Subject: New survey aircraft for our catalogue

Hello,

We sell instruments to land surveyors, mapping contractors and university departments. They keep asking for one aircraft that lifts off a field track straight up, like a multicopter, and then covers ground like an aeroplane. Please design us such a fixed-wing VTOL survey aircraft, all electric. We expect to sell 200 a year.

It carries 2.5 kg. Our usual mapping camera hangs from four M4 screws on a 60 mm square, measures up to 90 x 90 x 100 mm and looks straight down; in rain it must work with the aircraft closed. Ready to fly without payload, the aircraft should weigh 11.5 kg. Unloaded it should stay up 240 minutes at 20 m/s. It must still land safely with full payload on nearly empty batteries. Our customers' chargers serve 44.4 V lithium sets.

Span may be 2.8 m at most and standing height 450 mm. One person drives it to site in an estate car, so no piece may be longer than 1.7 m, and the wings must go on and off without tools. It works outdoors up to 45 °C in full sun, in dust and showers (IP54), and must take 3 g in gusts and turns.

The complete aircraft without camera should cost us no more than 9,000 euros to build, and we would like to keep tooling below 60,000 euros. Customers break things in the field, so what touches the ground or gets knocked should be replaceable.

We run a general workshop with machining, sheet metal, welding, woodwork and printing. For castings, mouldings, laminates, formed plastics, extrusions, springs and electronics we have the usual trade suppliers.

Regards,
Product management

## Design

**Hover sets the power, cruise sets the shape**

The brief allows 11.5 + 2.5 = 14 kg at take-off. My first sum of weights is higher, 13.2 kg empty and 15.7 kg loaded, so I size everything for 15.7 kg, or 154 N.

A tail-sitter needs the fewest motors, but it stands a 2.5 m wing up in the wind at every landing. Tilting rotors save a motor, but each tilt joint must hold full thrust, and one blade has to suit both hover and 20 m/s. I take four fixed lift rotors and a separate pusher. The price is about 1.1 kg of lift motors, controllers and propellers that do nothing in cruise.

Each rotor hovers with 154/4, a good 38 N. A 16 inch propeller sweeps 0.13 m², which needs 416 W ideally and about 690 W from the battery at 60% overall. Four take 2.8 kW, or 62 A at 44.4 V. A direct-drive outrunner needs 0.7 N m there and is rated 1.0. On spent packs, 42 V, I expect 59 N at 1.1 N m against a peak of 1.3, so the four lift 4 x 59/154 = 1.5 times the loaded weight. The pull goes through a circlip into an 8 x 16 x 5 ball bearing, whose static rating is about 600 N. No gearbox is needed.

Yaw is the weak axis of a wide, heavy quadrotor. Reaction torque gives only 0.7/38 = 0.018 N m per newton of thrust. Canting the rotors 4° outward adds sin 4° x 0.394 m = 0.027 N m, and costs a quarter of a per cent of lift.

The rotors stand 800 apart across and 788 fore and aft. The rear discs clear the wing's trailing edge by about 27 mm. Their middle lies near y 471, where I also want the balance point. The batteries go ahead of it and the tail behind, and the payload hangs at y 500, so flying without it barely moves the balance.

**A wing that comes off by hand**

A 2.5 m wing of 0.57 m² has an aspect ratio of 11. At 20 m/s and 13.2 kg it works at a lift coefficient of 0.93. Loaded it would need 1.1, too near the stall, so it must then fly at about 22 m/s.

A one-piece wing breaks the 1.7 m limit, so it parts at the fuselage. At 3 g the lift outboard of the root is about 208 N at 0.52 m, or 108 N m. The main joiner, a 20 x 16 carbon tube, takes 108,000/464 = 233 MPa, against some 600 for wrapped carbon and more for pultruded. A second joiner of 10 mm holds the incidence. Only the main one places the wing fore and aft; the rear sleeve in the wing is 2 mm wider than high, so two tubes never fight over tolerance. Each wing slides on, its plug mates blind, and a sprung plate snaps into a grooved pin. A 2 mm press on a button frees it.

Beyond the sleeves, carbon caps of 8 x 1 on a 3 mm plywood web carry the bending: 55 N m over a spacing of 25 mm is 2,200 N, or 275 MPa, against about 1,000 in compression. The skins mainly give the shape and take torsion.

A boom under each wing carries two lift drives. Its 25 x 23 carbon tube sees 59 N at 233 mm from the saddle's end, 32 MPa; stiffness matters more, and it bends about half a millimetre. Two M5 bolts hold each boom, clamped on flanged metal bushes so that no plastic takes the preload.

A V-tail needs two hinged panels where a plain tail has three. A fin below the tail makes the third foot, with the two boom legs. Each tail panel slides on an 8 mm rod of 7075 aluminium. A 40 N knock at its tip gives 40 x 314/50 = 250 MPa, half of yield.

The ailerons need little: at 30 m/s, 551 Pa x 0.0225 m² x 0.045 m x 0.3 = 0.17 N m at the hinge, and 17/25 of that at the servo, 0.12 against 0.35 rated. The same thin servo drives the tail surfaces.

**Skins for 200 aircraft**

Laminated sandwich shells would be the lightest. They also mean long handwork on every aircraft, 200 times a year, and I doubt that the cost aim bears it. I form the fuselage shells, hatches and wing skins in ASA, which stands the sun, over cheap tools; the fuselage gets 1° of draft for that. White paint keeps the heat down. This choice is the main reason for the excess mass.

Thin ASA buckles, so moulded foam cores with pockets back the wing skins. Sculpted small pieces such as the fairings, tail and hatch frames are sintered in PA12: 200 or 400 a year of each doesn't pay for dozens of injection tools. The boom arm shells are the exception. Each aircraft takes four upper and four lower ones, 800 of each a year, so they are moulded, with draft. Formers, decks and webs are laser-cut plywood that slots together and so jigs itself.

**A closed belly with a view**

The payload plate hangs on rubber dampers from two narrow decks, as high as the wing sleeves allow. That leaves 120 mm to a glass window of 55 mm clear in the belly cover. Hatch gaskets are soft foam; stops set their squeeze at about 0.6 mm, and rails inside the hatches hook behind the frames so that the flanks can't spring off. The lift motors stay open and drain.

**Supply and wiring**

Two 22.2 V, 25 Ah packs in series give 44.4 V and 1,110 Wh, and two packs of 2.5 kg lift in more easily than one of 5 kg. Each has a 125 A fuse and an anti-spark plug. Wing power runs through the root plug and down through the saddle into the boom tube, so no lead shows. The pusher's supply is a twisted pair, kept low and away from the compass on the spine. Motors, controllers, servos, autopilot, radio, carbon tubes and connectors are bought.

**Building and mending it**

The plywood frame goes into the lower shell with its electronics, the upper shell closes it, and fairings, fin and tail roots follow. Wings are built up on their lower skins, and the finished booms bolt on underneath. Shoes on all three feet are held by one screw each. A lift motor comes off with its plate and unplugs. The pusher's controller comes out from below.

**Check against the brief**

- Payload 2.5 kg and landing on spent packs: met on paper, with 1.5 times the weight in thrust, or 1.4 in the thinner air at 45 °C. To be tested.
- Camera: met for size, 100 mm in 120 with the cover shut; whether the 55 mm window clips its view must be worked out from its lens. Lidars and oblique cameras that need a wider view fly with the cover off, and then not in rain.
- Mass 11.5 kg: missed, about 13.2 kg. Only sandwich laminate for shells and wing skins could save much. In ASA these weigh about 1.8 kg, so even laminate can't save the whole 1.7 kg, and it strains the 9,000 euros: would you pay for a lighter aircraft that still misses 11.5 kg, or accept 13.2 kg?
- 240 minutes: missed on paper. At a lift-to-drag ratio of 12 and 70% drive efficiency, cruise takes 129/12 x 20/0.7 = 307 W, and the electronics 8 W; after some 90 Wh of hover that leaves about 195 minutes, before any reserve. Four hours take 4 x 315 + 90 = 1,350 Wh, so the packs must hold 22% more at the same size and weight, plus a reserve, and still feed the landing; whether such packs are sold is to be checked.
- 44.4 V: met, 2 x 22.2 V. Charging them as one set takes a series lead with both balance plugs.
- Span 2.8 m and height 450 mm: met, 2,500 and 390 mm, or 422 mm with a pusher blade upright.
- Longest piece 1.7 m: met, the fuselage is 1,471 mm from probe to spinner.
- Wings without tools: met. The tail panels need a hex key.
- 3 g at 45 °C: joiner and spar hold on paper; the skins, hot and in compression, are to be tested. Still to be worked out: the mounts of packs and payload at 3 g, and the heat in the closed hull in full sun.
- IP54: to be tested. The motors are open and the servo covers slotted, so motors and servos must be bought to that rating.
- Replaceable knocked parts: met for shoes, tail panels, propellers and motors. Missed for the nose cone, fin, wing tips and probe, which are bonded, and for the legs, which change only with their boom. Nose cone, fin, wing tips and legs must be screwed on instead, by joints still to be tested in hard landings. The probe's mount is already held by a nut in the nose; whether that can be reached through the front hatch is still to be tried.
- Cost and tooling: not costed; 9,000 and 60,000 euros must be checked against quotes before release. Formed skins, sintered small parts, laser-cut plywood and stock carbon tubes serve them.

Two hazards stay open. The pusher's blade tips pass only 16 mm above the ground, so it may start only in the air. The autopilot must be set to keep it locked until the aircraft has climbed 10 m, and again from before it descends to land. A blade that stops upright can still strike a stone, so legs and fin must grow; the height limit leaves 28 mm. And a shorted motor lead could burn before the packs' 125 A fuses blow, so each motor feed must get its own fuse on the power board: 80 A for a wing, since two lift motors draw 2 x 37 = 74 A at their peak, and 60 A for the pusher's 58 A. A blown wing fuse stops both rotors on that side, and in hover the aircraft then falls, as it would on a blown pack fuse. Only doubled rotors and supplies prevent that, for at least 1.1 kg more: do you want them? Whether a wing's fuse also saves the thinner branches in the boom is to be checked before release.

**Open points**

The model doesn't show these changes yet.

- Needed before release: packs that hold more, screwed joints, IP54 motors and servos, motor fuses, longer legs and fin, the pusher's lock, the charging lead.
- Waiting for your answer: laminated skins, doubled rotors.

design.py (build123d, millimetres) builds the pieces and their assembly, and ends with product, the parts list, where each made piece names the folder of its shop programs. Its other words: bodies: what moves as one, the first standing still; joins: how the copies of a body hold; joints: a tree, each at 0 in the pose drawn; stops: copies that meet at the end of a range; loops: pins that close a linkage; springs: their two ends; cables: drawn only; order: each copy with the way it comes from, and how far; show: about six seconds of the product at work; carries: the load of its use; yearly: how many are made in a year; spec: the ratings, loads, sizes and flows of such a product; drives: what moves each axis; tools: tool points with their payload; balances: it walks, flies, swims or balances. Part 1 of 5:

FILE: design.py
"""Compound-wing VTOL survey aircraft: x along the port wing, y aft from the nose, z up from the floor."""

import math
from bisect import bisect
from functools import cache
from typing import NamedTuple

from build123d import *


SIDES = (1, -1)  # port, starboard
GLUE = 0.15  # bond line
SEAM = 0.18  # gap between two shells
PLY = 3  # formers, decks, ribs and spar webs
LEAD_IN = 0.6  # chamfer on the ends of tubes and rods, and in the mouths that take them
FAR = 400  # length of a cut that goes right through

# Fuselage, about its own axis from the nose to the pusher
NOSE_HEIGHT, HULL_RISE = 161, 2.5
HULL_LENGTH, HULL_WALL, HULL_DRAFT = 1280, 1.5, 1
HULL_ROWS = [  # y, half width, height above the axis, depth below it, fullness above, fullness below
    (0, 0, 0, 0, 2, 2), (12, 25, 27, 21, 2.1, 2.1), (40, 46, 51, 38, 2.3, 2.2), (90, 65, 73, 55, 2.5, 2.3),
    (160, 79, 90, 68, 2.6, 2.4), (260, 89, 101, 79, 2.6, 2.4), (380, 93, 103, 88, 2.6, 2.4), (520, 91, 94, 94, 2.6, 2.4),
    (660, 80, 78, 91, 2.6, 2.4), (800, 63, 62, 78, 2.5, 2.3), (940, 46, 48, 59, 2.4, 2.2), (1080, 34, 37, 42, 2.2, 2.1),
    (1180, 28, 30, 31, 2.1, 2), (1255, 24.5, 24.5, 24.5, 2, 2), (1300, 24.5, 24.5, 24.5, 2, 2)]
HULL_STATIONS = (45, 57, 72, 90, 110, 134, 160, *range(190, 1240, 35), 1240, 1255, 1272, 1290)
NOSE_TIP, NOSE_SEAM, NOSE_SPIGOT, NOSE_WALL = 1.5, 55, 7, 3.4
NOSE_STATIONS, NOSE_ROOM = (NOSE_TIP, 3.5, 7, 12, 19, 28, 40), (11, 15, 21, 30, 41, 53, 66)
VENT_Y, VENT_Z, VENT_D = (1136, 1147, 1158, 1169), -10, 7
SEAM_STRIP = (16, 1)  # laps the joint of the two shells from inside


class Hatch(NamedTuple):
    way: int  # 1 on top, -1 in the belly
    front: float
    rear: float
    seam: float  # height of its lower edge, at y = 0
    rise: float  # slope of that edge
    corner: float  # radius of the rear corners
    screws: tuple  # y, angle round the section and kind, on each side
    rail_in: tuple  # its hook rails stop so far from its front and rear edge
    sweep: float = 0  # radius of all four corners, seen from the side


FRONT_HATCH = Hatch(1, 80, 346, 31, 4, 28, ((331, 64, "captive"),), (10, 23))
REAR_HATCH = Hatch(1, 675, 868, 27, 0, 0, ((687, 38, "low"), (856, 66, "captive")), (29, 10))
BELLY_COVER = Hatch(-1, 385, 630, 10, 0, 0, ((397, 36, "thumb"), (618, 40, "thumb")), (23, 23), 22)
HATCHES = (FRONT_HATCH, REAR_HATCH, BELLY_COVER)
HATCH_GAP, FRONT_HATCH_HALF = 0.5, 91
FRAME_LAP, FRAME_LIP, FRAME_WALL, FRAME_BOSS, LINER_WALL = 8, 7, 2.4, 9.5, 2
DOUBLER_D, DOUBLER_DEPTH, DOUBLER_IN = 32, 6, 14  # under each boss
GASKET_FROM, GASKET_TO, GASKET_DEPTH, GASKET_T = 1.5, 4.5, 1.4, 2
SINK_GASKET_DEPTH, SINK_GASKET_T = 1.05, 1.5  # under the pusher controller's heat sink
RAIL_FOOT, RAIL_HOOP, HOOP_IN = (7.4, 13), (3, 4), 30  # inside each hatch: a rail is bonded between these heights over the seam; a hoop's width and depth, and its distance from the hatch's end
HOOK_T, HOOK_PLAY, HOOK_TIP, HOOK_LAND = 1.8, 0.1, (0.6, 1), 4.5  # a rail's hook: its tip's thickness and height, and the height at which its lead-in ends
SEAL_T, SEAL_SQUEEZE = 1, 0.1  # the washer under each hatch screw, squeezed so far from either side
MAGNET_Y, MAGNET_ANGLE, MAGNET_D, MAGNET_H = 92, 75, 12, 3  # two pairs of 26 N hold the front hatch's nose against 22 N of gasket and suction
SHOULDER_D, WING_HEAD_D, WING_THREAD, WING_UNDERCUT = 4, 7, 4, (2.4, 0.75)  # a wing screw's shoulder stops on its insert, and so sets the seal's squeeze
CAPTIVE_SINK, CAPTIVE_GROOVE, RETAINER = 6.4, (3.2, 0.5), (6.4, 0.8)  # undone, these screws rise and stay in the hatch as its handles; the groove's diameter, and the land under it
PORT_D, PORT_SIGHT, PORT_PROUD, PORT_DEPTH, PORT_LAP, PORT_GROOVE, PORT_GLASS = 69, 55, 2, 10, 8, 1.5, (60, 2)  # the camera's window in the belly cover

# Inside the fuselage
CRADLE_Y, FRONT_FORMER_Y, REAR_FORMER_Y, TAIL_FORMER_Y = 153.8, 360, 652, 890
TAB = 16
SIDE_X, SIDE_LOW, SIDE_HIGH, SIDE_REAR_HIGH, SIDE_TAB_Z = 54, -12, 68, 50, (2, 36)
SIDE_ARM, SIDE_CHANNEL = (264, 30), (70, -28, 22)  # the arm that carries a socket's holder: front end, height; the way for its leads: x, z, diameter
SIDE_WINDOWS = ((402, 25, 20, 36), (609, 28, 58, 28))  # y, z, length, height: for the leads of wings, pusher and signals
DECK_Z, DECK_W, BOARD_DECK_GAP = 46, 22, 6  # the payload hangs from two narrow decks, as high as the wing's sleeves allow; the board's deck stands so far behind the battery stop
AVIONICS_Z, AVIONICS_HALF, AVIONICS_TAB_X = -26, (48, 36), 20
BATTERY, BATTERY_Y, TRAY_Z, TRAY_FRONT, TRAY_TONGUE = (90, 210, 64), 265, -56, 125, 32
CRADLE_SILL, CRADLE_TOP, SENSOR_HOLE, STOP_TAB_Z = -26, 28, (61, -34), (0, 45)
GATE_ROWS, GATE_LEAD_IN = ((28, -61), (58, -26), (58, 60), (26, 85)), 2  # half width, z
PACK_PAD, PACK_PAD_AT, PACK_SLACK, PACK_SWELL = (12, 102, 6), (37, 15), 4.5, 7  # two foam pads on the stop, at x and z; the room behind and above the packs
FUSE, FUSE_PAD, PACK_LEAD_Y, PACK_LEAD_Z, PACK_POLES = (22, 20, 11), 2, 236, (-10, 22), 16
STRAP_Y, STRAP_W, STRAP_T = (210, 300), 25, 1.5
PACK_PLUG, PACK_PLUG_Y, PACK_PLUG_PITCH, PACK_SOCKET_L, PACK_PLUG_L, PACK_PLUG_NOSE = (14, 28), 290, 14, 24, 22, 12
SOCKET_EARS, SOCKET_SCREWS = (10, 48, 3), 39  # the battery socket's flange, and the pitch of its two screws
HOLDER_L, HOLDER_WALL, HOLDER_SHELF, HOLDER_LAP, HOLDER_BOSS = 52, 2, 3, (9, 25), (7, 9)  # its lap on the shell: from z to z; bosses: diameter, depth
PAYLOAD_PLATE, PAYLOAD_Y, PAYLOAD_DAMPERS, PAYLOAD_HOLES, PAYLOAD_DAMPER = (104, 172), 500, (88, 156), 60, 15
CLINCH_SHANK, CLINCH_BODY = (5.4, 0.9), (7.9, 2)  # self-clinching nut M4: diameter, length
PILOT_PLATE, PILOT_Y, PILOT_DAMPERS, PILOT_DAMPER = (76, 90), 735, (62, 64), 10
BALL_D, BALL_NECK, BALL_LIP, BALL_BORE = 13, 7, (9, 1.5), 4  # hollow silicone damper; its lip: diameter, height
PLATE_T, STUD = 2, 10
SIGNAL_PLUG, SIGNAL_NOSE, PAYLOAD_SOCKET_Y = (10, 8, 9), 5, 604
BOARD, BOARD_CORNER, BOARD_Z, BOARD_HOLES, BOARD_T = (76, 130), 3, 0, (68, 122), 1.6
STANDOFF_M, STANDOFF_PITCH, STANDOFF_L, STANDOFF_STUD, STANDOFF_AF, STANDOFF_DEPTH = 3, 0.5, 8, 6, 5.5, 6
PACK_PADS, WING_PADS, PUSHER_PADS, TERMINAL_H = (22, 8, -57), (31, 31, 6.5), (17, 37.5), 7  # screw terminals on the power board
TERMINAL_PINS, PIN_PITCH, PIN_HOLE = 4, 2.54, 1.45  # pressed in, so many a row
LOW_VOLT_PLUGS, LOW_VOLT_Y = (-17, 2, 18), 60  # to the autopilot, the servos and the payload
PLUG_PEGS, PLUG_PEG_D = ((0,), (-2.35, 2.35), (0,)), 3  # of 6-way, 8-way and 2-way Micro-Fit headers
AUTOPILOT, RADIO, RADIO_Y = (44, 84, 16), (36, 50, 14), 840
AIRSPEED, AIRSPEED_Y = (20, 22, 10), 140

# The pusher's controller lies in a well in the belly, its fins in the open air
PUSHER_ESC, PUSHER_ESC_Y, SINK_PLATE, SINK_SCREWS, SINK_FINS = (36, 72, 12), 800, (44, 96, 2), (30, 86), (9, 1.5, 8)  # fins: count, thickness, height
WELL_DEPTH, WELL_CORNER, WELL_WALL = 8, 4, 2

# On the fuselage
RECEIVER_Y, RECEIVER, RECEIVER_H, PLINTH_H = 598, 44, 16, 3
ARMING_Y, ARMING_D = 940, 7
SIDE_PLUG_Y, SIDE_PLUG_ANGLE, SIDE_PLUG = (500, 574), 8, (5, 9)  # blanking plugs in the port side: hole, head
SPINE_CAP_AT, SPINE_CAP_D = (980, 72), (12, 17)  # y and angle; hole, head
PROBE_MOUNT_D, PROBE_MOUNT_L, PROBE_D, PROBE_REACH, PROBE_THREAD, PROBE_STUD = 14, 27, 6, 97, 10, 17
PROBE_TAPER, PROBE_RELIEF, PROBE_CHAMFER, PROBE_BORE, PROBE_TAIL = (10, 8), (8.4, 2.5), 0.7, 6.1, 30  # pairs: diameter, length

# Wing, about its chord plane
WING_Y, WING_Z, INCIDENCE = 450, 225.5, 2
ROOT_X, PANEL_X, SKIN, SKIN_STATIONS = 100, 1130, 1, 12


class Foil(NamedTuple):
    x: float
    lead: float
    trail: float
    thick: float  # per cent of the chord
    rise: float = 0
    camber: float = 0  # per cent of the chord
    edge: float = 1.2  # thickness of the trailing edge


CAMBER, WING_EDGE = 3, 2.3  # both skins run out to the trailing edge
WING_ROOT = Foil(ROOT_X, 361, 640, 12, 0, CAMBER, WING_EDGE)
WING_END = Foil(PANEL_X, 440, 624, 11, 0, CAMBER, WING_EDGE)
TIP_ROWS = [(1158, 443, 624, 11, 1), (1185, 452, 625, 10.5, 5), (1208, 473, 627, 10, 12), (1228, 508, 630, 9.5, 21),
            (1242, 552, 632, 9, 29), (1250, 600, 634, 9, 34)]  # x, leading edge, trailing edge, thickness, rise
TIP_SPIGOT, TIP_WALL = 15, 1.3
FAIRING_ROWS = [(ROOT_X, 0), (95, 0.8), (89, 2.6), (81, 5.5), (70, 8.5), (56, 10.5), (40, 11)]  # x, swell round the root section
MAIN_JOINER, REAR_JOINER = (468, 7.5, 20, 16), (557, 6, 10, 8)  # y, z, outside, inside
JOINER_PLAY, SLEEVE_WALL, SLEEVE_END, JOINER_LEAD = 0.1, 0.95, 410, 10  # the main joiner enters so much earlier than the rear one
JOINER_SLOTS = (0, 2)  # the main joiner alone places a wing fore and aft: the wing's rear sleeve is so much wider than high
SPAR_AT, SPAR_FROM, SPAR_LAP, CAP = 0.43, 104, 5, (8, 1)
ROOT_RIB_END, BOOM_RIB, RIB_WEB, RIB_RIM = 122, (385, 417), 3, 1.8
AILERON_RIB_X = 627
CORE_SHARE, CORE_BRIDGES, CORE_BRIDGE, CORE_FLOOR = 0.87, (160, 345, 470, 640, 850, 1070), 12, 2  # foam cores
CORE_CHANNEL = ((120, 509.5), (345, 509.5), (365, 505), (390, 505), (390, 541), (350, 541), (290, 536), (120, 532))  # for the leads: x, y
CORE_POCKETS = [(128, 379, ((0.06, 0.16), (0.18, 0.27), (0.52, 0.615), (0.745, 0.84))),
                (423, 844, ((0.05, 0.15), (0.175, 0.27), (0.295, 0.395))), (856, 1108, ((0.05, 0.21), (0.235, 0.395))),
                (423, 619, ((0.465, 0.565), (0.59, 0.69), (0.715, 0.84))), (761, 1108, ((0.465, 0.565), (0.59, 0.69)))]  # from x to x, and between which shares of the chord
CORE_DRAFT, CORE_CORNER, CORE_SLIVER = 1, 3, 210  # up to this x no foam stands between the main sleeve and the web
NOSE_TAPE, NOSE_TAPE_T = 0.04, 0.25  # laps the leading edge's seam from inside, to this share of the chord
PLUG, PLUG_DEPTH, SOCKET_DEPTH, ROOT_PLUG, BOOM_PLUG = (28, 11), 9, 9, (522, 7), (532, -6)
PLUG_GAP, PLUG_LEAD_IN, BOOM_WIRE_Z = 0.4, 0.8, 15  # a plug's face stays clear of its socket's
KEEPER_SINK, KEEPER_T, KEEPER_RIM, KEEPER_PLAY, KEEPER_LAP, KEEPER_EDGE = 4, 1.5, 1.5, 0.3, 2, 3.5  # the plate that holds a plug by its flange


class Mount(NamedTuple):
    """A plug that mates blind floats in a sponge sleeve, its flange caught between the floor of its pocket and a screwed keeper"""
    body: tuple
    play: float  # to each side
    sponge: float  # its free thickness

    @property
    def flange(self):
        return self.body[0] + 2 * (2 * self.play + KEEPER_LAP), self.body[1]

    @property
    def pitch(self):
        return self.flange[0] + 2 * (self.play + KEEPER_EDGE)

    @property
    def keeper(self):
        return self.pitch + 2 * KEEPER_EDGE, self.body[1] + 2 * (self.play + KEEPER_RIM)


WING_MOUNT, TAIL_MOUNT = Mount(PLUG, 1.5, 2), Mount(SIGNAL_PLUG[:2], 1, 1.5)
WIRE_HOLE, SERVO_WIRE_Y = 18, 509
LATCH_X, LATCH_Y, LATCH_Z, LATCH_TRAVEL = 111, 440, 12, 2
LATCH_PLATE, LATCH_PIN_D, LATCH_GROOVE_D, LATCH_SLOT, LATCH_PLAY, LATCH_DRAIN = (14, 3), 6, 4, 0.2, 0.3, 2
LATCH_FOOT, LATCH_SHOULDER, LATCH_TOP, LATCH_TAB, LATCH_HOLE = 3, 22.7, 31, 7, 9  # the shoulder stops under the skin while the wing is off
LATCH_PIN_L, LATCH_STUD, LATCH_THREAD, LATCH_RELIEF, LATCH_CONE, LATCH_BAR = 20, 6, 4, (3, 1.5), (2, 5), (2, 4)  # pairs: diameter, length
SPRING_D, SPRING_WIRE, SPRING_FITTED, SPRING_FREE = 6, 0.6, 9.5, 13
BUTTON_D, BUTTON_Z, BUTTON_H = 13, 27.5, 5
LUG_ROWS, LUG_T, LUG_EYE, LUG_EYE_D = ((450, 24), (466, 37.5), (508, 24.5)), 4, (467, 30), 4  # the eye behind each latch button: y, z
BOLT_X, BOLT_M, BUSH_D, BUSH_BORE, BUSH_CHAMFER = 401, 5, 10, 5.5, 0.4
BUSH_FLANGE, FLANGE_PLAY = (28, 3), 0.5  # the boom's seat
COLLAR_FLANGE, COLLAR_L = (14, 1.5), 6  # under each bolt's head: the wing is held between this flange and the bush's
BOLTS = ((450, -9.5, 32, 45), (584, -4.5, 17.5, 30))  # y, foot of the bush, its length, length of the bolt
BOOM_NUT, BOOM_NUT_FLANGE, BOOM_NUT_PEGS = (9, 7), (20, 2), (3, 7.2)  # diameter and length; diameter and radius

# Control surfaces and their servos
AILERON_X, AILERON_CHORD, AILERON_LINK_X, AILERON_RANGE, AILERON_DROOP = (630, 1129), 45, 742, (-22, 28), (12, 0)
RUDDER_X, RUDDER_CHORD, RUDDER_LINK_X, RUDDER_RANGE = (55, 302), 32, 100, (-28, 20)
HINGE_DROP, HINGE_GAP, HINGE_TAPE, HINGE_LEG, BEVEL_SPARE, REAR_SPAR = 0.6, 0.4, 0.25, 6, 4, 6
SERVO, SERVO_SHAFT, SERVO_OFF, SERVO_EAR, SERVO_EAR_T = (10, 30, 35), 8, 4, 7, 2
AILERON_SERVO, RUDDER_SERVO = 41, 55  # ahead of the hinge
SERVO_ARM, ARM_T, COVER_T = 17, 2.5, 1
COVER = (-41, 7, -31, 17)  # along the hinge and across it, from the servo's arm
SERVO_FRAME, FRAME_RIB = (COVER[0] - 5, COVER[1] + 5, COVER[2] - 2.5, COVER[3] + 5), 3  # in the wing
LINK_BALL, LINK_SHANK, LINK_THREAD, PUSHROD_D, PUSHROD_THREAD = 5, 15, 7, 2, 10
HORN_AFT, AILERON_HORN, RUDDER_HORN, HORN_FOOT = 2, 25, 20, (10, 11, 27)

# Booms, about their own axes
BOOM_X, BOOM_MID, BOOM_Z, BOOM_DROP, BOOM_CANT = 398, 471, 195, 1.25, 4
ROTOR_ARM, PAD_R, BOOM_R = 394, 38, 15
NECK_ROWS = [(0, PAD_R, 3), (10, 36.5, 3), (20, 32.5, 2.9), (30, 27.5, 2.8), (41, 22.5, 2.6), (52, 19, 2.45), (64, 16.8, 2.35),
             (77, 15.6, 2.25), (91, 15.1, 2.2), (105, BOOM_R, 2.2)]  # from the rotor's axis: half width, fullness
SADDLE_GAP = 0.4  # clear of the wing's skins, so that the flanges of the two bushes carry the boom
SADDLE_ROWS = [(310, BOOM_R, BOOM_R, BOOM_R, 2.2), (326, 15.5, 15.5, 15, 2.2), (342, 17, 17, 15.5, 2.3), (358, 19, 21, 16, 2.5),
               (375, 21, 28, 16, 2.8), (396, 22, 36, 16, 3.2), (425, 22, 38, 16, 3.5), (465, 22, 38, 16, 3.5), (510, 22, 38, 16, 3.5),
               (550, 22, 38, 16, 3.5), (578, 21, 37, 16, 3.3), (598, 19, 32, 15.5, 2.9), (616, 16.5, 21, 15, 2.4),
               (632, BOOM_R, BOOM_R, BOOM_R, 2.2)]  # y, half width, top, bottom, fullness above
BOOM_TUBE, BOOM_WIRE_SLOT, BOOM_WALL, BOOM_COLLAR = (25, 23), (24, 13), 2, 10
INDEX_D, INDEX_Y, INDEX_L, INDEX_DEPTH, ARM_PEG_Y = 4, 496, 10, 1.3, 100  # a dowel clocks the tube in the saddle, and pegs clock the arms on the tube
LEG_ROWS = [(-4, 331, 418, 9), (-30, 345, 416, 7.5), (-191, 396, 435, 4.5)]  # z, leading edge, trailing edge, half thickness
LEG_HEAD, LEG_HEAD_R = (362, 412), 14.5
LEG_ROD_D, LEG_ROD_Z, LEG_WALL = 8, (-15, -160), 1.6
SHOE_TENON, SHOE_SCREW_Z, SHOE_SEAT = (11, 2.4, 14), 8, 4.2
MOTOR_PLATE_D, MOTOR_PLATE_T, MOTOR_Z, POST_R, POST_SEAT = 58, 4, 11, 25, 1.5
POST_D, POST_BORE = (11.4, 10.4), (8.1, 7.4)  # at the foot and at the top
LIMITER_D, LIMITER_FLANGE = 5, (7, 1)  # a steel sleeve in each post takes the screw's preload
ARM_WALL, ARM_DRAFT, ARM_TUBE_FROM = 2.1, 1, 60  # moulded in two halves
GLUE_HOLE_Y, GLUE_HOLE_D = 206, 5  # under each arm: the tube's bond is filled through it
LIFT_LEAD_HOLE, SHAFT_HOLE, MOTOR_SINK = 9, 8, 6.9
LIFT_LEAD_X, LIFT_PLUG, PHASE_PLUG, PHASE_STEP, LIFT_NOSE = 19.5, (13, 9, 8), (15, 8, 8), 6, 5
PAD_DRAIN_D, PAD_DRAIN_Y = 5, (0, 38)  # notches in both sides of the controller's window
LIFT_ESC, LIFT_ESC_Y, LIFT_FINS, LIFT_EAR = (21, 56, 17), 18, (6, 1, 4), (7, 9, 1.5)  # in a window under the pad, its fins in the rotor's wash
MOTOR_BEARING, BEARING_TUBE_D = (8, 16, 5), 20  # ball bearing 688: bore, outside, width
BEARING_SINK, SHAFT_SHOULDER = 2, 10  # the lower bearing lies this deep in the base, and the bell's shoulder stands on the upper one's inner ring
CIRCLIP, CIRCLIP_GROOVE, CIRCLIP_GAP = (10.6, 7.6, 0.8), 0.9, 1.5  # DIN 471 for a shaft of 8: outside, groove, thickness; the groove's width
LIFT_D, LIFT_H, LIFT_HOLES, LIFT_SHAFT, PROP_SCREWS, LIFT_HUB = 57, 24, 25, 4, 12, (22, 6)
LIFT_BLADE = [(8, 15, 30, 6), (18, 19, 22, 16), (34, 30, 12, 21), (52, 40, 9, 20), (72, 42, 8, 17), (105, 37, 7, 12),
              (145, 29, 7, 9), (185, 20, 7, 7), (199, 15, 7, 6), (203, 9, 9, 6)]  # radius, chord, thickness, pitch angle
LIFT_POSE = (4, 0, 4, 4)  # port front, port rear, starboard front, starboard rear
LIFT_SENSE = (-1, 1, 1, -1)  # 1 is anticlockwise from above

# Tail
TAIL_Z, DIHEDRAL, TAIL_WALL = 4, 28, 1
TAIL_ROWS = [(44, 1062, 1241), (304, 1163, 1285), (318, 1170, 1287), (331, 1180, 1289), (342, 1194, 1291),
             (350, 1210, 1292), (355, 1227, 1293), (358, 1245, 1293)]  # along the panel, leading edge, trailing edge
TAIL_THICK, TAIL_ROOT_ROWS = 10, [(44, 0), (39, 0.6), (33, 2), (26, 3.5), (16, 4.5)]
TAIL_RODS = ((1122, 8, 104), (1202, 4, 62))  # y, diameter, outer end
TAIL_PIN_SLOT = 1.2  # the rod alone places a panel fore and aft: the panel's hole for the pin is so much wider than high
TAIL_SPIGOT = (10, 0.1, 0.6)  # length, and from one share of the chord to another
TAIL_ROD_FROM, TAIL_WIRE_Y, TAIL_WIRE_D, TAIL_BLOCK = 9, 1150, 7, (1096, 1260)
TAIL_LOCK_AT, TAIL_LOCK_L = (52, 1110, 8), 12  # the seat of the screw that locks a panel, and its length
TONGUE, TONGUE_EYE, TONGUE_PLAY = (14, 10, 5), (3.6, 4.6), 0.4  # on each tail root, for that screw's end: length, width, thickness
FIN_TOP = 205
FIN_ROWS = [(0, 1042, 1252, 8), (199, 1212, 1268, 16)]  # below its top: leading edge, trailing edge, thickness
FIN_BLOCK = (22, 1075, 1235, -16)  # half width, front, rear, top
FIN_PEGS, FIN_WALL, AERIAL = ((1115, 6), (1192, 8)), 1.2, (4, 90)
FIN_PEG_SLOTS = (0.7, 0)  # the rear peg alone places the fin fore and aft: the front one has so much more room

# Pusher
FIREWALL_T, FIREWALL_SKIRT, FIREWALL_BORE, FIREWALL_SCREW_Y, FIREWALL_SCREW_L, FIREWALL_HEAD_HOLE = 3, 17, 37.4, 1271, 4, 6.2
TAIL_SLEEVE, TAIL_SLEEVE_HOLE = (45.4, 43, 19), 3.1  # bonded in the tail cone: outside, bore, length
FIREWALL_D = TAIL_SLEEVE[1] - 0.05
FIREWALL_FLOOR, PUSHER_LEAD_R, PUSHER_LEAD_HOLE, PUSHER_LEAD_SINK, PUSHER_SEAL_PROUD, PUSHER_LEAD_D = 4, 14.3, 8.5, 13, 0.5, 3.2
O_RING, RING_GROOVE, RING_AT = (40.5, 1.5), 2, 14  # bore and cord; the groove's width, and its middle ahead of the rim
PUSHER_D, PUSHER_H, PUSHER_HOLES, PUSHER_SHAFT, PUSHER_STUD, PUSHER_HUB = 49, 47, 30, 8, 24, (26, 12)
SPINNER_D, SPINNER_L, SPINNER_TIP, SPINNER_LAND, PUSHER_POSE = 25, 30, 3, 6, 41
SPINNER_THREAD, SPINNER_DRILL, SPINNER_BAR, FIREWALL_LEAD_IN = 12, (6.8, 16), (3, 22), 0.5  # pairs: diameter, distance from the seat
PUSHER_BLADE = [(9, 14, 60, 20), (22, 19, 36, 36), (42, 27, 18, 38), (68, 34, 12, 30), (100, 34, 10, 22), (140, 28, 9, 16),
                (180, 20, 8, 13), (198, 14, 8, 12), (203, 8, 10, 11)]


# ---------------------------------------------------------------- frames

def hinged(place, y, turn):
    """A frame at that place, turned about the point y on its axis."""
    return Pos(place) * turn * Pos(0, -y, 0)


HULL = Pos(0, 0, NOSE_HEIGHT) * Rot(HULL_RISE, 0, 0)
WING = hinged((0, WING_Y, WING_Z), WING_Y, Rot(-INCIDENCE, 0, 0))
BOOM = hinged((BOOM_X, BOOM_MID, BOOM_Z), BOOM_MID, Rot(-BOOM_DROP, 0, 0) * Rot(0, BOOM_CANT, 0))
TAIL_ON_HULL = Pos(0, 0, TAIL_Z) * Rot(0, -DIHEDRAL, 0)
TAIL = HULL * TAIL_ON_HULL
FIN = Pos(0, 0, FIN_TOP) * Rot(0, 90, 0)
WING_ON_HULL, WING_ON_BOOM, HULL_ON_FIN = HULL.inverse() * WING, BOOM.inverse() * WING, FIN.inverse() * HULL
OVER, TO_PORT, TO_AFT, TO_NOSE = Rot(180, 0, 0), Rot(0, 90, 0), Rot(-90, 0, 0), Rot(90, 0, 0)  # where they turn +z
FLAT_TO_PORT = Location(Plane.YZ)  # a flat piece's x along the aircraft, its y up
LOW, HIGH = (Align.CENTER, Align.CENTER, Align.MIN), (Align.CENTER, Align.CENTER, Align.MAX)


def hand(side, place):
    """The place itself to port, its mirror image to starboard."""
    if side > 0:
        return place
    plane = Plane(place)
    o, x, z = plane.origin, plane.x_dir, plane.z_dir
    return Location(Plane((-o.X, o.Y, o.Z), (x.X, -x.Y, -x.Z), (-z.X, z.Y, z.Z)))


def both(*places):
    return [hand(side, place) for side in SIDES for place in places]


def spot(place, *point):
    return (place * Pos(*point)).position


def heading(place, *way):
    return (spot(place, *way) - place.position).normalized()


def corners(size):
    return [Pos(i * size[0] / 2, j * size[1] / 2) for i in (1, -1) for j in (1, -1)]


def ring(radius, start=0):
    return [Rot(0, 0, start + 90 * k) * Pos(radius, 0, 0) for k in range(4)]


def bundle(d):
    """Three leads side by side."""
    return [(0.62 * d * math.cos(turn), 0.62 * d * math.sin(turn)) for turn in map(math.radians, (0, 120, 240))]


# ---------------------------------------------------------------- shapes that several pieces are cut from

def curve(points):
    return Edge.make_spline([Vector(p) for p in points], parameters=list(range(len(points))))


def closed(*runs):
    """A wire through each run of points in turn, with straight lines between the runs."""
    edges = []
    for run, following in zip(runs, runs[1:] + runs[:1]):
        if len(run) > 1:
            edges.append(curve(run))
        if (Vector(run[-1]) - Vector(following[0])).length > 1e-6:
            edges.append(Edge.make_line(run[-1], following[0]))
    return Wire(edges)


def block(x0, x1, y0, y1, z0, z1):
    return Solid.make_box(x1 - x0, y1 - y0, z1 - z0, Plane((x0, y0, z0)))


def rod(place, d, start, end):
    return place * Solid.make_cylinder(d / 2, end - start, Plane.XY.offset(start))


def cone(place, low_d, high_d, low, high):
    return place * Solid.make_cone(low_d / 2, high_d / 2, high - low, Plane.XY.offset(low))


def mouth(place, d):
    """The lead-in of a bore that runs along +z from that place."""
    return cone(place, d + 4 * LEAD_IN, d - 2 * LEAD_IN, -LEAD_IN, 2 * LEAD_IN)


def slot_mouth(place, d, more):
    """The same for a bore that is so much longer than d along the place's y."""
    with BuildPart() as lead_in:
        with BuildSketch(Plane.XY.offset(-LEAD_IN)):
            SlotCenterToCenter(more, d + 4 * LEAD_IN, rotation=90)
        extrude(amount=3 * LEAD_IN, taper=45)
    return place * lead_in.part


def slab(place, size, corner, start, end):
    """A block with round corners, about the place's z axis."""
    plain = block(-size[0] / 2, size[0] / 2, -size[1] / 2, size[1] / 2, start, end)
    return place * plain.fillet(corner, plain.edges().filter_by(Axis.Z))


def oblong(place, d, more, start, end):
    """A rod that is so much longer than d along the place's y."""
    if not more:
        return rod(place, d, start, end)
    return place * block(-d / 2, d / 2, -more / 2, more / 2, start, end) + [rod(place * Pos(0, way * more / 2), d, start, end) for way in (1, -1)]


def grown(size, margin):
    return size[0] + 2 * margin, size[1] + 2 * margin


def cut(*solids):
    for solid in solids:
        add(solid, mode=Mode.SUBTRACT)


def keep(solid):
    add(solid, mode=Mode.INTERSECT)


def mirrored(port):
    with BuildPart() as starboard:
        add(port)
        mirror(about=Plane.YZ, mode=Mode.REPLACE)
    return starboard.part


def oval(angle, fullness):
    """A point of the unit section: fullness 2 is a circle, more is squarer."""
    c, s = math.cos(math.radians(angle)), math.sin(math.radians(angle))
    r = (abs(c) ** fullness + abs(s) ** fullness) ** (-1 / fullness)
    return r * c, r * s


@cache
def hull_row(y):
    """The fuselage's sizes at y, on a curve through its rows that never overshoots them."""
    at = [math.sqrt(row[0]) for row in HULL_ROWS]
    k = min(bisect(at, math.sqrt(y)), len(at) - 1) - 1
    step = at[k + 1] - at[k]
    t, sizes = (math.sqrt(y) - at[k]) / step, []
    for column in list(zip(*HULL_ROWS))[1:]:
        rates = [(b - a) / (q - p) for a, b, p, q in zip(column, column[1:], at, at[1:])]
        slopes = [rates[0], *(2 * p * q / (p + q) if p * q > 0 else 0 for p, q in zip(rates, rates[1:])), rates[-1]]
        sizes.append((1 + 2 * t) * (1 - t) ** 2 * column[k] + t * t * (3 - 2 * t) * column[k + 1]
                     + step * t * (1 - t) * ((1 - t) * slopes[k] - t * slopes[k + 1]))
    return sizes


def hull_skin(y, angle, way):
    half, top, bottom, full_top, full_bottom = hull_row(y)
    x, z = oval(angle, full_top if way > 0 else full_bottom)
    z *= top if way > 0 else bottom
    return Vector(x * (half - z * math.tan(math.radians(HULL_DRAFT))), y, way * z)


@cache
def hull_normal(y, angle, way):
    along = hull_skin(y + 0.05, angle, way) - hull_skin(y - 0.05, angle, way)
    return along.cross(hull_skin(y, angle + 0.05, way) - hull_skin(y, angle - 0.05, way)).normalized() * way


def hull_point(y, angle, way, depth=0):
    """The point of the section at y that lies depth under the skin."""
    normal = hull_normal(y, angle, way)
    return hull_skin(y, angle, way) - Vector(normal.X, 0, normal.Z) * (depth / (normal.X ** 2 + normal.Z ** 2))


def on_hull(y, angle, way=1):
    """A frame on the skin, its z outward."""
    normal = hull_normal(y, angle, way)
    return Location(Plane(hull_skin(y, angle, way), Vector(0, 1, 0).cross(normal), normal))


def hull_section(y, depth):
    upper, lower = ([hull_point(y, 10 * k, way, depth) for k in range(19)] for way in (1, -1))
    for k in (0, -1):
        upper[k] = lower[k] = Vector(upper[k].X, y, 0)
    return closed(upper, lower[::-1])


@cache
def hull(depth, stations=HULL_STATIONS):
    return Solid.make_loft([hull_section(y, depth) for y in stations])


@cache
def half_hull(way, depth, past=3):
    """The upper or lower half, running on by an angle past the parting plane."""
    angles = [(180 + 2 * past) * k / 18 - past for k in range(19)]
    return Solid.make_loft([closed([hull_point(y, a, way, depth) for a in angles]) for y in HULL_STATIONS])


def foil_point(row, v, depth=0):
    """A point of a four-digit section: v runs from -1 at the lower trailing edge through 0 at the nose to 1."""
    def skin(v):
        u, chord = 1 - math.cos(v * math.pi / 2), row.trail - row.lead
        half = row.thick / 20 * (0.2969 * math.sqrt(u) - 0.126 * u - 0.3516 * u ** 2 + 0.2843 * u ** 3 - 0.1036 * u ** 4)
        mean = row.camber / 100 * (1 - ((u - 0.4) / (0.4 if u < 0.4 else 0.6)) ** 2)
        return Vector(row.x, row.lead + chord * u, row.rise + chord * mean + math.copysign(chord * half + row.edge / 2 * u, v))

    along = (skin(min(v + 1e-4, 1)) - skin(max(v - 1e-4, -1))).normalized()
    return skin(v) + Vector(0, along.Z, -along.Y) * depth


def round_nose(share):
    return math.acos(1 - share) * 2 / math.pi


def foil_run(row, start, end, depth=0, count=14):
    return [foil_point(row, start + (end - start) * k / count, depth) for k in range(count + 1)]


def foil_wire(row, depth=0, upto=1):
    return closed(foil_run(row, -round_nose(upto), round_nose(upto), depth, 28))


def foil_cell(row, depth, start, end):
    """The room between the skins, from one share of the chord to another."""
    a, b = round_nose(start), round_nose(end)
    return closed(foil_run(row, a, b, depth, 8), foil_run(row, -b, -a, depth, 8))


def between(first, last, x):
    share = (x - first.x) / (last.x - first.x)
    return Foil(*(a + (b - a) * share for a, b in zip(first, last)))


def foil_z(row, y, way, depth=0):
    return foil_point(row, way * round_nose((y - row.lead) / (row.trail - row.lead)), depth).Z


def wing_row(x):
    return between(WING_ROOT, WING_END, x)


def tail_row(x):
    return between(Foil(*TAIL_ROWS[0], TAIL_THICK), Foil(*TAIL_ROWS[1], TAIL_THICK), x)


def fin_row(x):
    return between(Foil(*FIN_ROWS[0]), Foil(*FIN_ROWS[1]), x)


def wing_piece(x0, x1, depth, upto=1):
    return Solid.make_loft([foil_wire(wing_row(x), depth, upto) for x in (x0, x1)], ruled=True)


def wing_cell(x0, x1, depth, start, end):
    return Solid.make_loft([foil_cell(wing_row(x), depth, start, end) for x in (x0, x1)], ruled=True)


def boom_section(y, half, top, bottom, full_top, full_bottom):
    points = []
    for angle in range(-90, 270, 15):
        x, z = oval(angle, full_top if 0 < angle < 180 else full_bottom)
        points.append(Vector(x * half, y, z * (top if z > 0 else bottom)))
    return Wire([Edge.make_spline(points, periodic=True, parameters=list(range(len(points) + 1)))])


# ---------------------------------------------------------------- control linkages

class Control:
    """A hinged surface with its servo, in the frame of its wing or tail panel. Angles count trailing edge down."""

    def __init__(self, row, span, chord, link_x, ahead, horn, throw):
        self.row, self.ahead, self.horn, self.throw = row, ahead, horn, throw
        self.link_span = ahead + HORN_AFT
        self.pushrod = self.link_span - 2 * (LINK_SHANK - LINK_THREAD)
        a, b = (Vector(x, row(x).trail - chord, foil_z(row(x), row(x).trail - chord, 1) - HINGE_DROP) for x in span)
        along = (b - a).normalized()
        self.hinge = Location(Plane(a + (b - a) * ((link_x - a.X) / (b.X - a.X)), along, along.cross(Vector(0, 1, 0))))
        self.start, self.end = ((p - self.hinge.position).dot(along) for p in (a, b))
        self.bevel = throw[1] + BEVEL_SPARE
        front, rear = (self.skin((COVER[0] + COVER[1]) / 2, y - ahead, -1) for y in COVER[2:])
        slope = (rear - front) / (COVER[3] - COVER[2])
        self.servo_z = front - slope * COVER[2] + COVER_T + SERVO[0] / 2 - 0.2
        self.servo = self.hinge * Pos(0, -ahead, self.servo_z) * Rot(math.degrees(math.atan(slope)), 0, 0)

    def skin(self, x, y, way):
        """Height of the upper or lower skin over the hinge line."""
        p = spot(self.hinge, x, y, 0)
        return foil_z(self.row(p.X), min(p.Y, self.row(p.X).trail), way) - p.Z

    def surface(self, angle):
        return self.hinge * Rot(-angle, 0, 0)

    def horn_eye(self, angle):
        return spot(Rot(-angle, 0, 0), 0, HORN_AFT, -self.horn)

    def arm_angle(self, angle):
        """How far the servo's arm leans forward of straight down."""
        to = self.horn_eye(angle) - Vector(0, -self.ahead, self.servo_z)
        opening = math.acos((SERVO_ARM ** 2 + to.length ** 2 - self.link_span ** 2) / (2 * SERVO_ARM * to.length))
        return math.degrees(opening - math.atan2(to.Y, -to.Z))

    def arm(self, angle):
        return self.hinge * Pos(0, -self.ahead, self.servo_z) * Rot(-self.arm_angle(angle), 0, 0)

    def links(self, angle):
        """Frames of the two ball links: z along the hinge, y along the pushrod."""
        a, b = spot(self.arm(angle), 0, 0, -SERVO_ARM), spot(self.hinge, *self.horn_eye(angle))
        along = heading(self.hinge, 1, 0, 0)
        return [Location(Plane(p + along * (ARM_T + LINK_BALL) / 2, (q - p).cross(along), along)) for p, q in ((a, b), (b, a))]


AILERON = Control(wing_row, AILERON_X, AILERON_CHORD, AILERON_LINK_X, AILERON_SERVO, AILERON_HORN, AILERON_RANGE)
RUDDER = Control(tail_row, RUDDER_X, RUDDER_CHORD, RUDDER_LINK_X, RUDDER_SERVO, RUDDER_HORN, RUDDER_RANGE)
SERVO_SCREWS = [Pos(-SERVO_OFF - SERVO[2] / 2, y) for y in (SERVO_SHAFT - SERVO[1] - SERVO_EAR / 2, SERVO_SHAFT + SERVO_EAR / 2)]
COVER_SCREWS = [Pos(COVER[0] + 5.5, COVER[3] - 4.3), Pos(COVER[1] - 5.5, COVER[2] + 4.3)]
COVER_Z = -SERVO[0] / 2 - COVER_T


# ---------------------------------------------------------------- fuselage

def hatch_place(hatch):
    """Its seam lies in z = 0, its crown toward +z."""
    return Rot(0, 0 if hatch.way > 0 else 180, 0) * Pos(0, 0, hatch.seam) * Rot(hatch.rise, 0, 0)


def hatch_zone(hatch, grow):
    """All that the hatch takes from the skin, grown or shrunk at its edges."""
    half = FRONT_HATCH_HALF if hatch.corner else FAR / 2
    zone = block(-half - grow, half + grow, hatch.front - grow, hatch.rear + grow, -grow, FAR)
    if hatch.corner:
        zone = zone.fillet(hatch.corner + grow, zone.edges().filter_by(Axis.Z).group_by(Axis.Y)[-1])
    if hatch.sweep:
        zone = zone.fillet(hatch.sweep + grow, zone.edges().filter_by(Axis.X).group_by(Axis.Z)[0])
    return hatch_place(hatch) * zone


def hatch_screws(hatch):
    return both(*(on_hull(y, angle, hatch.way) for y, angle, _ in hatch.screws))


def screw_kinds(hatch):
    return [kind for _ in SIDES for *_, kind in hatch.screws]


def hatch_holes(hatch):
    return [(place, (3 if kind == "low" else SHOULDER_D) + 0.4) for place, kind in zip(hatch_screws(hatch), screw_kinds(hatch))]


def insert_depth(kind):
    return INSERT_DEPTH + CAPTIVE_SINK * (kind == "captive")


def across_wing(y, z):
    return Pos(0, y, z) * TO_PORT


def along_tail(y):
    return TAIL_ON_HULL * Pos(0, y, 0) * TO_PORT


def sleeve_d(joiner):
    return joiner[2] + JOINER_PLAY + 2 * SLEEVE_WALL


JOINERS, SLEEVE_ENDS = (MAIN_JOINER, REAR_JOINER), (SLEEVE_END, SLEEVE_END - JOINER_LEAD)
MAGNETS = both(on_hull(MAGNET_Y, MAGNET_ANGLE))
PLINTH = on_hull(RECEIVER_Y, 90)
ARMING = on_hull(ARMING_Y, 90)
SIDE_PLUGS, SPINE_CAP = [on_hull(y, SIDE_PLUG_ANGLE) for y in SIDE_PLUG_Y], on_hull(*SPINE_CAP_AT)
PORT = Pos(0, PAYLOAD_Y, -hull_row(PAYLOAD_Y)[2]) * OVER
WELL, WELL_SIZE = on_hull(PUSHER_ESC_Y, 90, -1), grown(SINK_PLATE, 0.5)
SINK_SEATS = [WELL * at * Pos(0, 0, -WELL_DEPTH) for at in corners(SINK_SCREWS)]
STRIP_DEPTH = HULL_WALL + GLUE + SEAM_STRIP[1]
FIREWALL_SCREWS = {way: both(Pos(0, FIREWALL_SCREW_Y, 0) * Rot(0, 90 - 45 * way, 0) * Pos(0, 0, TAIL_SLEEVE[0] / 2)) for way in (1, -1)}


def shell_holes(way):
    """Frame (z outward), diameter and the stretch of z that each drilled hole of a shell takes."""
    holes = [(place, FIREWALL_HEAD_HOLE, -2, 3) for place in FIREWALL_SCREWS[way]]
    if way < 0:
        holes += [(place, VENT_D, 15, 35) for y in VENT_Y for place in both(Pos(0, y, VENT_Z) * TO_PORT)]
        return holes + [(Pos(0, y, 0) * OVER, d + 0.3 + more, 20, 45) for (y, d), more in zip(FIN_PEGS, FIN_PEG_SLOTS)]
    holes += [(PLINTH, 8, -4, 1), (ARMING, ARMING_D + 0.2, -4, 1), (SPINE_CAP, SPINE_CAP_D[0], -4, 1), *((place, SIDE_PLUG[0], -3, 1) for place in SIDE_PLUGS)]
    wing_holes = [*((j[:2], sleeve_d(j) + 0.5) for j in JOINERS), (ROOT_PLUG, WIRE_HOLE)]
    holes += [(place, d, 68, 96) for at, d in wing_holes for place in both(WING_ON_HULL * across_wing(*at))]
    tail_holes = [*((y, d + 0.4) for y, d, _ in TAIL_RODS), (TAIL_WIRE_Y, TAIL_WIRE_D)]
    return holes + [(place, d, 18, 38) for y, d in tail_holes for place in both(along_tail(y))]


def shell(way):
    """The halves are bonded along the parting plane"""
    with BuildPart() as half:
        add(half_hull(way, 0))
        keep(block(-FAR, FAR, NOSE_SEAM + SEAM / 2, HULL_LENGTH, *sorted((way * SEAM / 2, way * FAR))))
        cut(half_hull(way, HULL_WALL))
        cut(*(hatch_zone(hatch, 0) for hatch in HATCHES if hatch.way == way))
        add([rod(*hole) for hole in shell_holes(way)], mode=Mode.SUBTRACT)
        if way < 0:
            cut(slab(Pos(WELL.position), WELL_SIZE, WELL_CORNER, -15, 20))
    return half.part


def make_upper_shell():
    return shell(1)


def make_lower_shell():
    return shell(-1)


def make_nose_cone():
    with BuildPart() as cone:
        add(hull(0, (*NOSE_STATIONS, NOSE_SEAM - SEAM / 2)))
        add(hull(HULL_WALL + GLUE, (NOSE_SEAM - 4, NOSE_SEAM + 2, NOSE_SEAM + NOSE_SPIGOT)))
        cut(hull(NOSE_WALL, NOSE_ROOM))
        cut(rod(TO_AFT, PROBE_THREAD + 0.4, 0, NOSE_SEAM))
    return cone.part


def hatch_panel(hatch):
    home = hatch_place(hatch).inverse()
    with BuildPart() as panel:
        add(home * half_hull(hatch.way, 0))
        keep(home * hatch_zone(hatch, -HATCH_GAP))
        cut(home * half_hull(hatch.way, HULL_WALL))
        cut(*(rod(home * place, d, -4, 1) for place, d in hatch_holes(hatch)))
        if hatch is BELLY_COVER:
            cut(rod(home * PORT, PORT_D + 0.5, -15, 5))
    return panel.part

def make_window_frame():
    """Its flange is bonded inside the belly cover. Its grooved rim guards the glass, and fingers pull the cover off by it"""
    home = PORT.inverse()
    with BuildPart() as frame:
        add(rod(Pos(), PORT_D + 2 * PORT_LAP, -PORT_DEPTH - 2, 0))
        keep(home * half_hull(-1, HULL_WALL + GLUE))
        cut(home * half_hull(-1, HULL_WALL + GLUE + FRAME_WALL))
        add(rod(Pos(), PORT_D, -PORT_DEPTH, PORT_PROUD))
        cut(rod(Pos(), PORT_D + 1, -PORT_GROOVE, 0.5) - rod(Pos(), PORT_D - 2 * PORT_GROOVE, -5, 5))
        cut(cone(Pos(), PORT_D - 3, PORT_GLASS[0] + 1, -PORT_DEPTH - 0.1, -PORT_GLASS[1] - 1), rod(Pos(), PORT_GLASS[0] + 1, -PORT_DEPTH, 0))
        cut(cone(Pos(), PORT_SIGHT - 1, PORT_SIGHT + 2 * PORT_PROUD + 1, -0.5, PORT_PROUD + 0.5))
    return frame.part


def make_controller_well():
    """Bonded round the window in the lower shell. The gasket lies on its floor, and the heat sink stops on the bosses"""
    home, floor = WELL.inverse(), -WELL_DEPTH - SINK_GASKET_DEPTH
    tub = slab(Pos(), grown(WELL_SIZE, WELL_WALL), WELL_CORNER + WELL_WALL, floor - WELL_WALL, 5)
    with BuildPart() as well:
        add(slab(Pos(), grown(WELL_SIZE, FRAME_LAP), WELL_CORNER + FRAME_LAP, -20, 5))
        cut(home * half_hull(-1, HULL_WALL + GLUE + FRAME_WALL) - tub)
        keep(home * half_hull(-1, HULL_WALL + GLUE))
        cut(slab(Pos(), WELL_SIZE, WELL_CORNER, floor, 5), slab(Pos(), grown(PUSHER_ESC, 0.5), 2, -30, 0))
        add([rod(home * seat, FRAME_BOSS - 1.5, -7.5, 0) for seat in SINK_SEATS])
        cut(*(rod(home * seat, 4, -6, 1) for seat in SINK_SEATS))
    return well.part


def make_controller_gasket():
    with BuildPart() as tape:
        add(slab(Pos(), grown(PUSHER_ESC, 2.7), 4, 0, SINK_GASKET_T))  # squeezed by the heat sink
        cut(slab(Pos(), grown(PUSHER_ESC, 0.7), 2, -1, 3))
    return tape.part


@cache
def make_port_seam_strip():
    """Bonded to both shells, which it lines up"""
    with BuildPart() as lap:
        add(block(0, FAR, NOSE_SEAM + NOSE_SPIGOT + 1, TAIL_BLOCK[0] - 1, -SEAM_STRIP[0] / 2, SEAM_STRIP[0] / 2))
        keep(hull(HULL_WALL + GLUE))
        cut(hull(STRIP_DEPTH))
    return lap.part


def make_starboard_seam_strip():
    return mirrored(make_port_seam_strip())


def make_front_hatch():
    return hatch_panel(FRONT_HATCH)


def make_rear_hatch():
    return hatch_panel(REAR_HATCH)


def make_belly_cover():
    return hatch_panel(BELLY_COVER)


INSERT_DEPTH = HULL_WALL + 0.3  # from the skin to a hatch screw's insert


def hatch_frame(hatch):
    """Bonded under the rim of the opening. The gasket lies on its sunk lip, and the hatch stops on the bosses"""
    magnets, floor = MAGNETS if hatch is FRONT_HATCH else [], -INSERT_DEPTH - 2 * MAGNET_H - 0.1
    inserts = [(place, insert_depth(kind)) for place, kind in zip(hatch_screws(hatch), screw_kinds(hatch))]
    bosses = [*(rod(place, FRAME_BOSS, -depth - 6, 0) for place, depth in inserts), *(rod(place, MAGNET_D + 5, floor - 1.5, 0) for place in magnets)]
    doublers = [rod(place, DOUBLER_D, -DOUBLER_DEPTH, 0) - hatch_zone(hatch, -DOUBLER_IN) for place in (*hatch_screws(hatch), *magnets)]
    with BuildPart() as frame:
        add(hatch_zone(hatch, FRAME_LAP) - hatch_zone(hatch, -FRAME_LIP))
        cut(half_hull(hatch.way, HULL_WALL + GLUE + FRAME_WALL))
        add(doublers)
        cut(hatch_zone(hatch, 0) - half_hull(hatch.way, HULL_WALL + GASKET_DEPTH))
        add(bosses)
        keep(half_hull(hatch.way, HULL_WALL + GLUE))
        cut(*(rod(place, 4, -depth - 7, 0) for place, depth in inserts))
        cut(*(rod(place, (RETAINER[0] if depth > INSERT_DEPTH else SHOULDER_D) + 0.5, -depth - 0.05, 0) for place, depth in inserts))
        if hatch is BELLY_COVER:  # rebate for the seam strips
            cut(block(-FAR, FAR, 0, HULL_LENGTH, -SEAM_STRIP[0] / 2 - 0.3, 0) - half_hull(-1, STRIP_DEPTH + GLUE))
        for place in magnets:
            cut(rod(place, MAGNET_D + 0.4, floor, 0), rod(place, MAGNET_D + 2.5, -INSERT_DEPTH - MAGNET_H, 0))
    return frame.part


def make_front_hatch_frame():
    return hatch_frame(FRONT_HATCH)


def make_rear_hatch_frame():
    return hatch_frame(REAR_HATCH)


def make_belly_frame():
    return hatch_frame(BELLY_COVER)


def flank_x(hatch, y, z, depth):
    """Half the width of the fuselage, depth under its skin, at a place in the hatch's axes."""
    home, at, low, high = hatch_place(hatch), spot(hatch_place(hatch), 0, y, z), 0, 90
    for _ in range(16):
        point = hull_point(at.Y, (low + high) / 2, hatch.way, depth)
        low, high = ((low + high) / 2, high) if spot(home.inverse(), *point).Z < z else (low, (low + high) / 2)
    return point.X


def rail_section(hatch, y, side):
    """Its foot runs out into the hatch. Its hook stands upright behind the edge of the frame's lip."""
    hook, skin = flank_x(hatch, y, FRAME_LIP, HULL_WALL + GLUE + FRAME_WALL) - HOOK_PLAY, flank_x(hatch, y, RAIL_FOOT[1], HULL_WALL + GLUE)
    back = hook - HOOK_T
    points = [(back, HOOK_TIP[1]), (back + HOOK_TIP[0], HOOK_TIP[1]), (hook, HOOK_LAND), (hook, RAIL_FOOT[0]), (hook + FRAME_LIP, RAIL_FOOT[0]),
              (hook + FRAME_LIP, RAIL_FOOT[1]), (min(skin - 1.2, hook), RAIL_FOOT[1]), (back, RAIL_FOOT[0] + 1)]
    return Wire.make_polygon([(side * x, y, z) for x, z in points])


def hatch_rim(hatch):
    """Bonded inside the hatch: two hoops, and a rail along each flank that hooks behind the frame's lip, so that the flank can't spring off the gasket"""
    home, front, rear = hatch_place(hatch).inverse(), hatch.front + hatch.rail_in[0], hatch.rear - hatch.rail_in[1]
    hoops = [block(-FAR, FAR, y, y + RAIL_HOOP[0], RAIL_FOOT[0] + 1.5, FAR) for y in (hatch.front + HOOP_IN, hatch.rear - HOOP_IN - RAIL_HOOP[0])]
    with BuildPart() as rim:
        add(hoops)
        cut(home * half_hull(hatch.way, HULL_WALL + GLUE + RAIL_HOOP[1]))
        add([Solid.make_loft([rail_section(hatch, front + (rear - front) * k / 10, side) for k in range(11)]) for side in SIDES])
        keep(home * half_hull(hatch.way, HULL_WALL + GLUE))
    return rim.part


def make_front_hatch_rim():
    return hatch_rim(FRONT_HATCH)


def make_rear_hatch_rim():
    return hatch_rim(REAR_HATCH)


def make_belly_rim():
    return hatch_rim(BELLY_COVER)


def gasket(hatch):
    with BuildPart() as tape:
        add(hatch_zone(hatch, -GASKET_FROM) - hatch_zone(hatch, -GASKET_TO))
        keep(half_hull(hatch.way, HULL_WALL + GASKET_DEPTH - GASKET_T))  # squeezed by the hatch
        cut(half_hull(hatch.way, HULL_WALL + GASKET_DEPTH))
    return tape.part


def make_front_gasket():
    return gasket(FRONT_HATCH)


def make_rear_gasket():
    return gasket(REAR_HATCH)


def make_belly_gasket():
    return gasket(BELLY_COVER)


@cache
def make_port_vent_patch():
    """Evens the pressure and keeps rain out"""
    with BuildPart() as patch:
        add(block(0, FAR, VENT_Y[0] - VENT_D, VENT_Y[-1] + VENT_D, VENT_Z - 5, VENT_Z + 5))
        keep(half_hull(-1, HULL_WALL + 0.05))
        cut(half_hull(-1, HULL_WALL + 0.45))
    return patch.part


def make_starboard_vent_patch():
    return mirrored(make_port_vent_patch())


def former_place(y):
    return Pos(0, y + PLY, 0) * TO_NOSE


def former_outline(y):
    """The inside of the shells at the narrower face of a former, laid flat, with a notch for each seam strip."""
    y = min((y, y + PLY), key=lambda at: hull_row(at)[0])
    outline, inside = (Face(TO_NOSE.inverse() * Pos(0, -y, 0) * hull_section(y, depth + GLUE)) for depth in (HULL_WALL, STRIP_DEPTH))
    return outline - (Face.make_rect(FAR, SEAM_STRIP[0] + 0.6) - inside)


def slots(places, width, height):
    with Locations(*places):
        Rectangle(width + 0.2, height + 0.2, mode=Mode.SUBTRACT)


SIDE_SLOTS = [(side * (SIDE_X + PLY / 2), z) for side in SIDES for z in SIDE_TAB_Z]
AVIONICS_SLOTS = [(side * AVIONICS_TAB_X, AVIONICS_Z + PLY / 2) for side in SIDES]
BATTERY_TOP = TRAY_Z + PLY + 2 * BATTERY[2]
BATTERY_FRONT, BATTERY_REAR = BATTERY_Y - BATTERY[1] / 2, BATTERY_Y + BATTERY[1] / 2
GATE_Y, STOP_Y = BATTERY_FRONT - PLY - 0.1, BATTERY_REAR + PACK_SLACK
BOARD_DECK_Y, DECK_Y = STOP_Y + PLY + BOARD_DECK_GAP, [PAYLOAD_Y + way * PAYLOAD_DAMPERS[1] / 2 for way in (-1, 1)]
TONGUE_SLOT, ARM_Z = [(0, TRAY_Z + PLY / 2)], SIDE_LOW + SIDE_ARM[1] / 2
PACK_SOCKET = Pos(SIDE_X + PLY + HOLDER_WALL + 0.5 + PACK_PLUG[0] / 2, PACK_PLUG_Y, SIDE_LOW + SIDE_ARM[1])
SOCKET_SEATS = [Pos(0, way * SOCKET_SCREWS / 2) for way in (1, -1)]


def make_battery_cradle():
    """The gate bears on its sill and posts; with the gate out, the packs slide forward between the posts."""
    with BuildPart() as cradle:
        with BuildSketch():
            add(former_outline(CRADLE_Y))
            with Locations((0, CRADLE_TOP)):
                Rectangle(FAR, FAR, align=(Align.CENTER, Align.MAX), mode=Mode.INTERSECT)
            with Locations((0, CRADLE_SILL)):
                RectangleRounded(BATTERY[0] + 6, FAR, 2.5, align=(Align.CENTER, Align.MIN), mode=Mode.SUBTRACT)
            slots(TONGUE_SLOT, TRAY_TONGUE, PLY)
            with Locations(SENSOR_HOLE):
                Circle(2.5, mode=Mode.SUBTRACT)
        extrude(amount=PLY)
    return cradle.part


def lighten_behind_packs():
    """A window before the middle of each pack's end; a hand lifts the gate by the upper one."""
    with Locations(*((0, TRAY_Z + PLY + share * BATTERY[2]) for share in (0.5, 1.5))):
        RectangleRounded(BATTERY[0] - 30, BATTERY[2] - 24, 10, mode=Mode.SUBTRACT)


def make_battery_gate():
    """Drops in between the cradle and the packs, astride the tray's tongue. Its bevelled feet press the packs onto their pads, and the hatch keeps it down."""
    with BuildPart() as gate:
        with BuildSketch():
            Polygon(*GATE_ROWS, *((-x, z) for x, z in GATE_ROWS[::-1]), align=None)
            with Locations((0, TRAY_Z + PLY)):
                Rectangle(TRAY_TONGUE + 0.6, FAR, align=(Align.CENTER, Align.MAX), mode=Mode.SUBTRACT)
            lighten_behind_packs()
        extrude(amount=PLY)
        with BuildSketch(Plane.YZ), Locations((GATE_ROWS[0][1], 0)):
            Polygon((0, 0), (GATE_LEAD_IN, 0), (0, GATE_LEAD_IN), align=None)
        extrude(amount=FAR, both=True, mode=Mode.SUBTRACT)
    return gate.part


def make_battery_stop():
    """Stands behind both packs, tabbed into the side plates. Its pads take up packs from 208 to 212 long."""
    foot = TRAY_Z - 2 * PLY
    with BuildPart() as stop:
        with BuildSketch():
            Polygon((-TRAY_TONGUE, foot), (TRAY_TONGUE, foot), (SIDE_X, SIDE_LOW), (SIDE_X, SIDE_HIGH), (-SIDE_X, SIDE_HIGH), (-SIDE_X, SIDE_LOW), align=None)
            with Locations(*((0, z) for z in STOP_TAB_Z)):
                Rectangle(2 * (SIDE_X + PLY), TAB)
            slots(TONGUE_SLOT, TRAY_TONGUE, PLY)
            lighten_behind_packs()
        extrude(amount=PLY)
    return stop.part


def make_front_former():
    with BuildPart() as former:
        with BuildSketch():
            add(former_outline(FRONT_FORMER_Y))
            with Locations((0, TRAY_Z)):  # the batteries pass through
                RectangleRounded(BATTERY[0] + 6, BATTERY_TOP - TRAY_Z + PACK_SWELL, 2.5, align=(Align.CENTER, Align.MIN), mode=Mode.SUBTRACT)
            slots(SIDE_SLOTS, PLY, TAB)
            slots([(side * (SIDE_X + PLY / 2), ARM_Z) for side in SIDES], PLY, SIDE_ARM[1])
            with Locations(*((side * SIDE_CHANNEL[0], SIDE_CHANNEL[1]) for side in SIDES)):
                Circle(SIDE_CHANNEL[2] / 2, mode=Mode.SUBTRACT)
        extrude(amount=PLY)
    return former.part


def make_rear_former():
    with BuildPart() as former:
        with BuildSketch():
            add(former_outline(REAR_FORMER_Y))
            with Locations((0, 24)):
                RectangleRounded(90, 72, 16, mode=Mode.SUBTRACT)
            with Locations((0, -52)):
                RectangleRounded(76, 38, 16, mode=Mode.SUBTRACT)
            slots(SIDE_SLOTS, PLY, TAB)
            slots(AVIONICS_SLOTS, TAB, PLY)
        extrude(amount=PLY)
    return former.part


def make_tail_former():
    with BuildPart() as former:
        with BuildSketch():
            add(former_outline(TAIL_FORMER_Y))
            with Locations((0, 11)):
                RectangleRounded(66, 54, 22, mode=Mode.SUBTRACT)
            with Locations((0, -42)):
                RectangleRounded(40, 22, 10, mode=Mode.SUBTRACT)
            slots(AVIONICS_SLOTS, TAB, PLY)
        extrude(amount=PLY)
    return former.part


def wing_on_side(y, z):
    p = spot(WING_ON_HULL, 0, y, z)
    return p.Y, p.Z
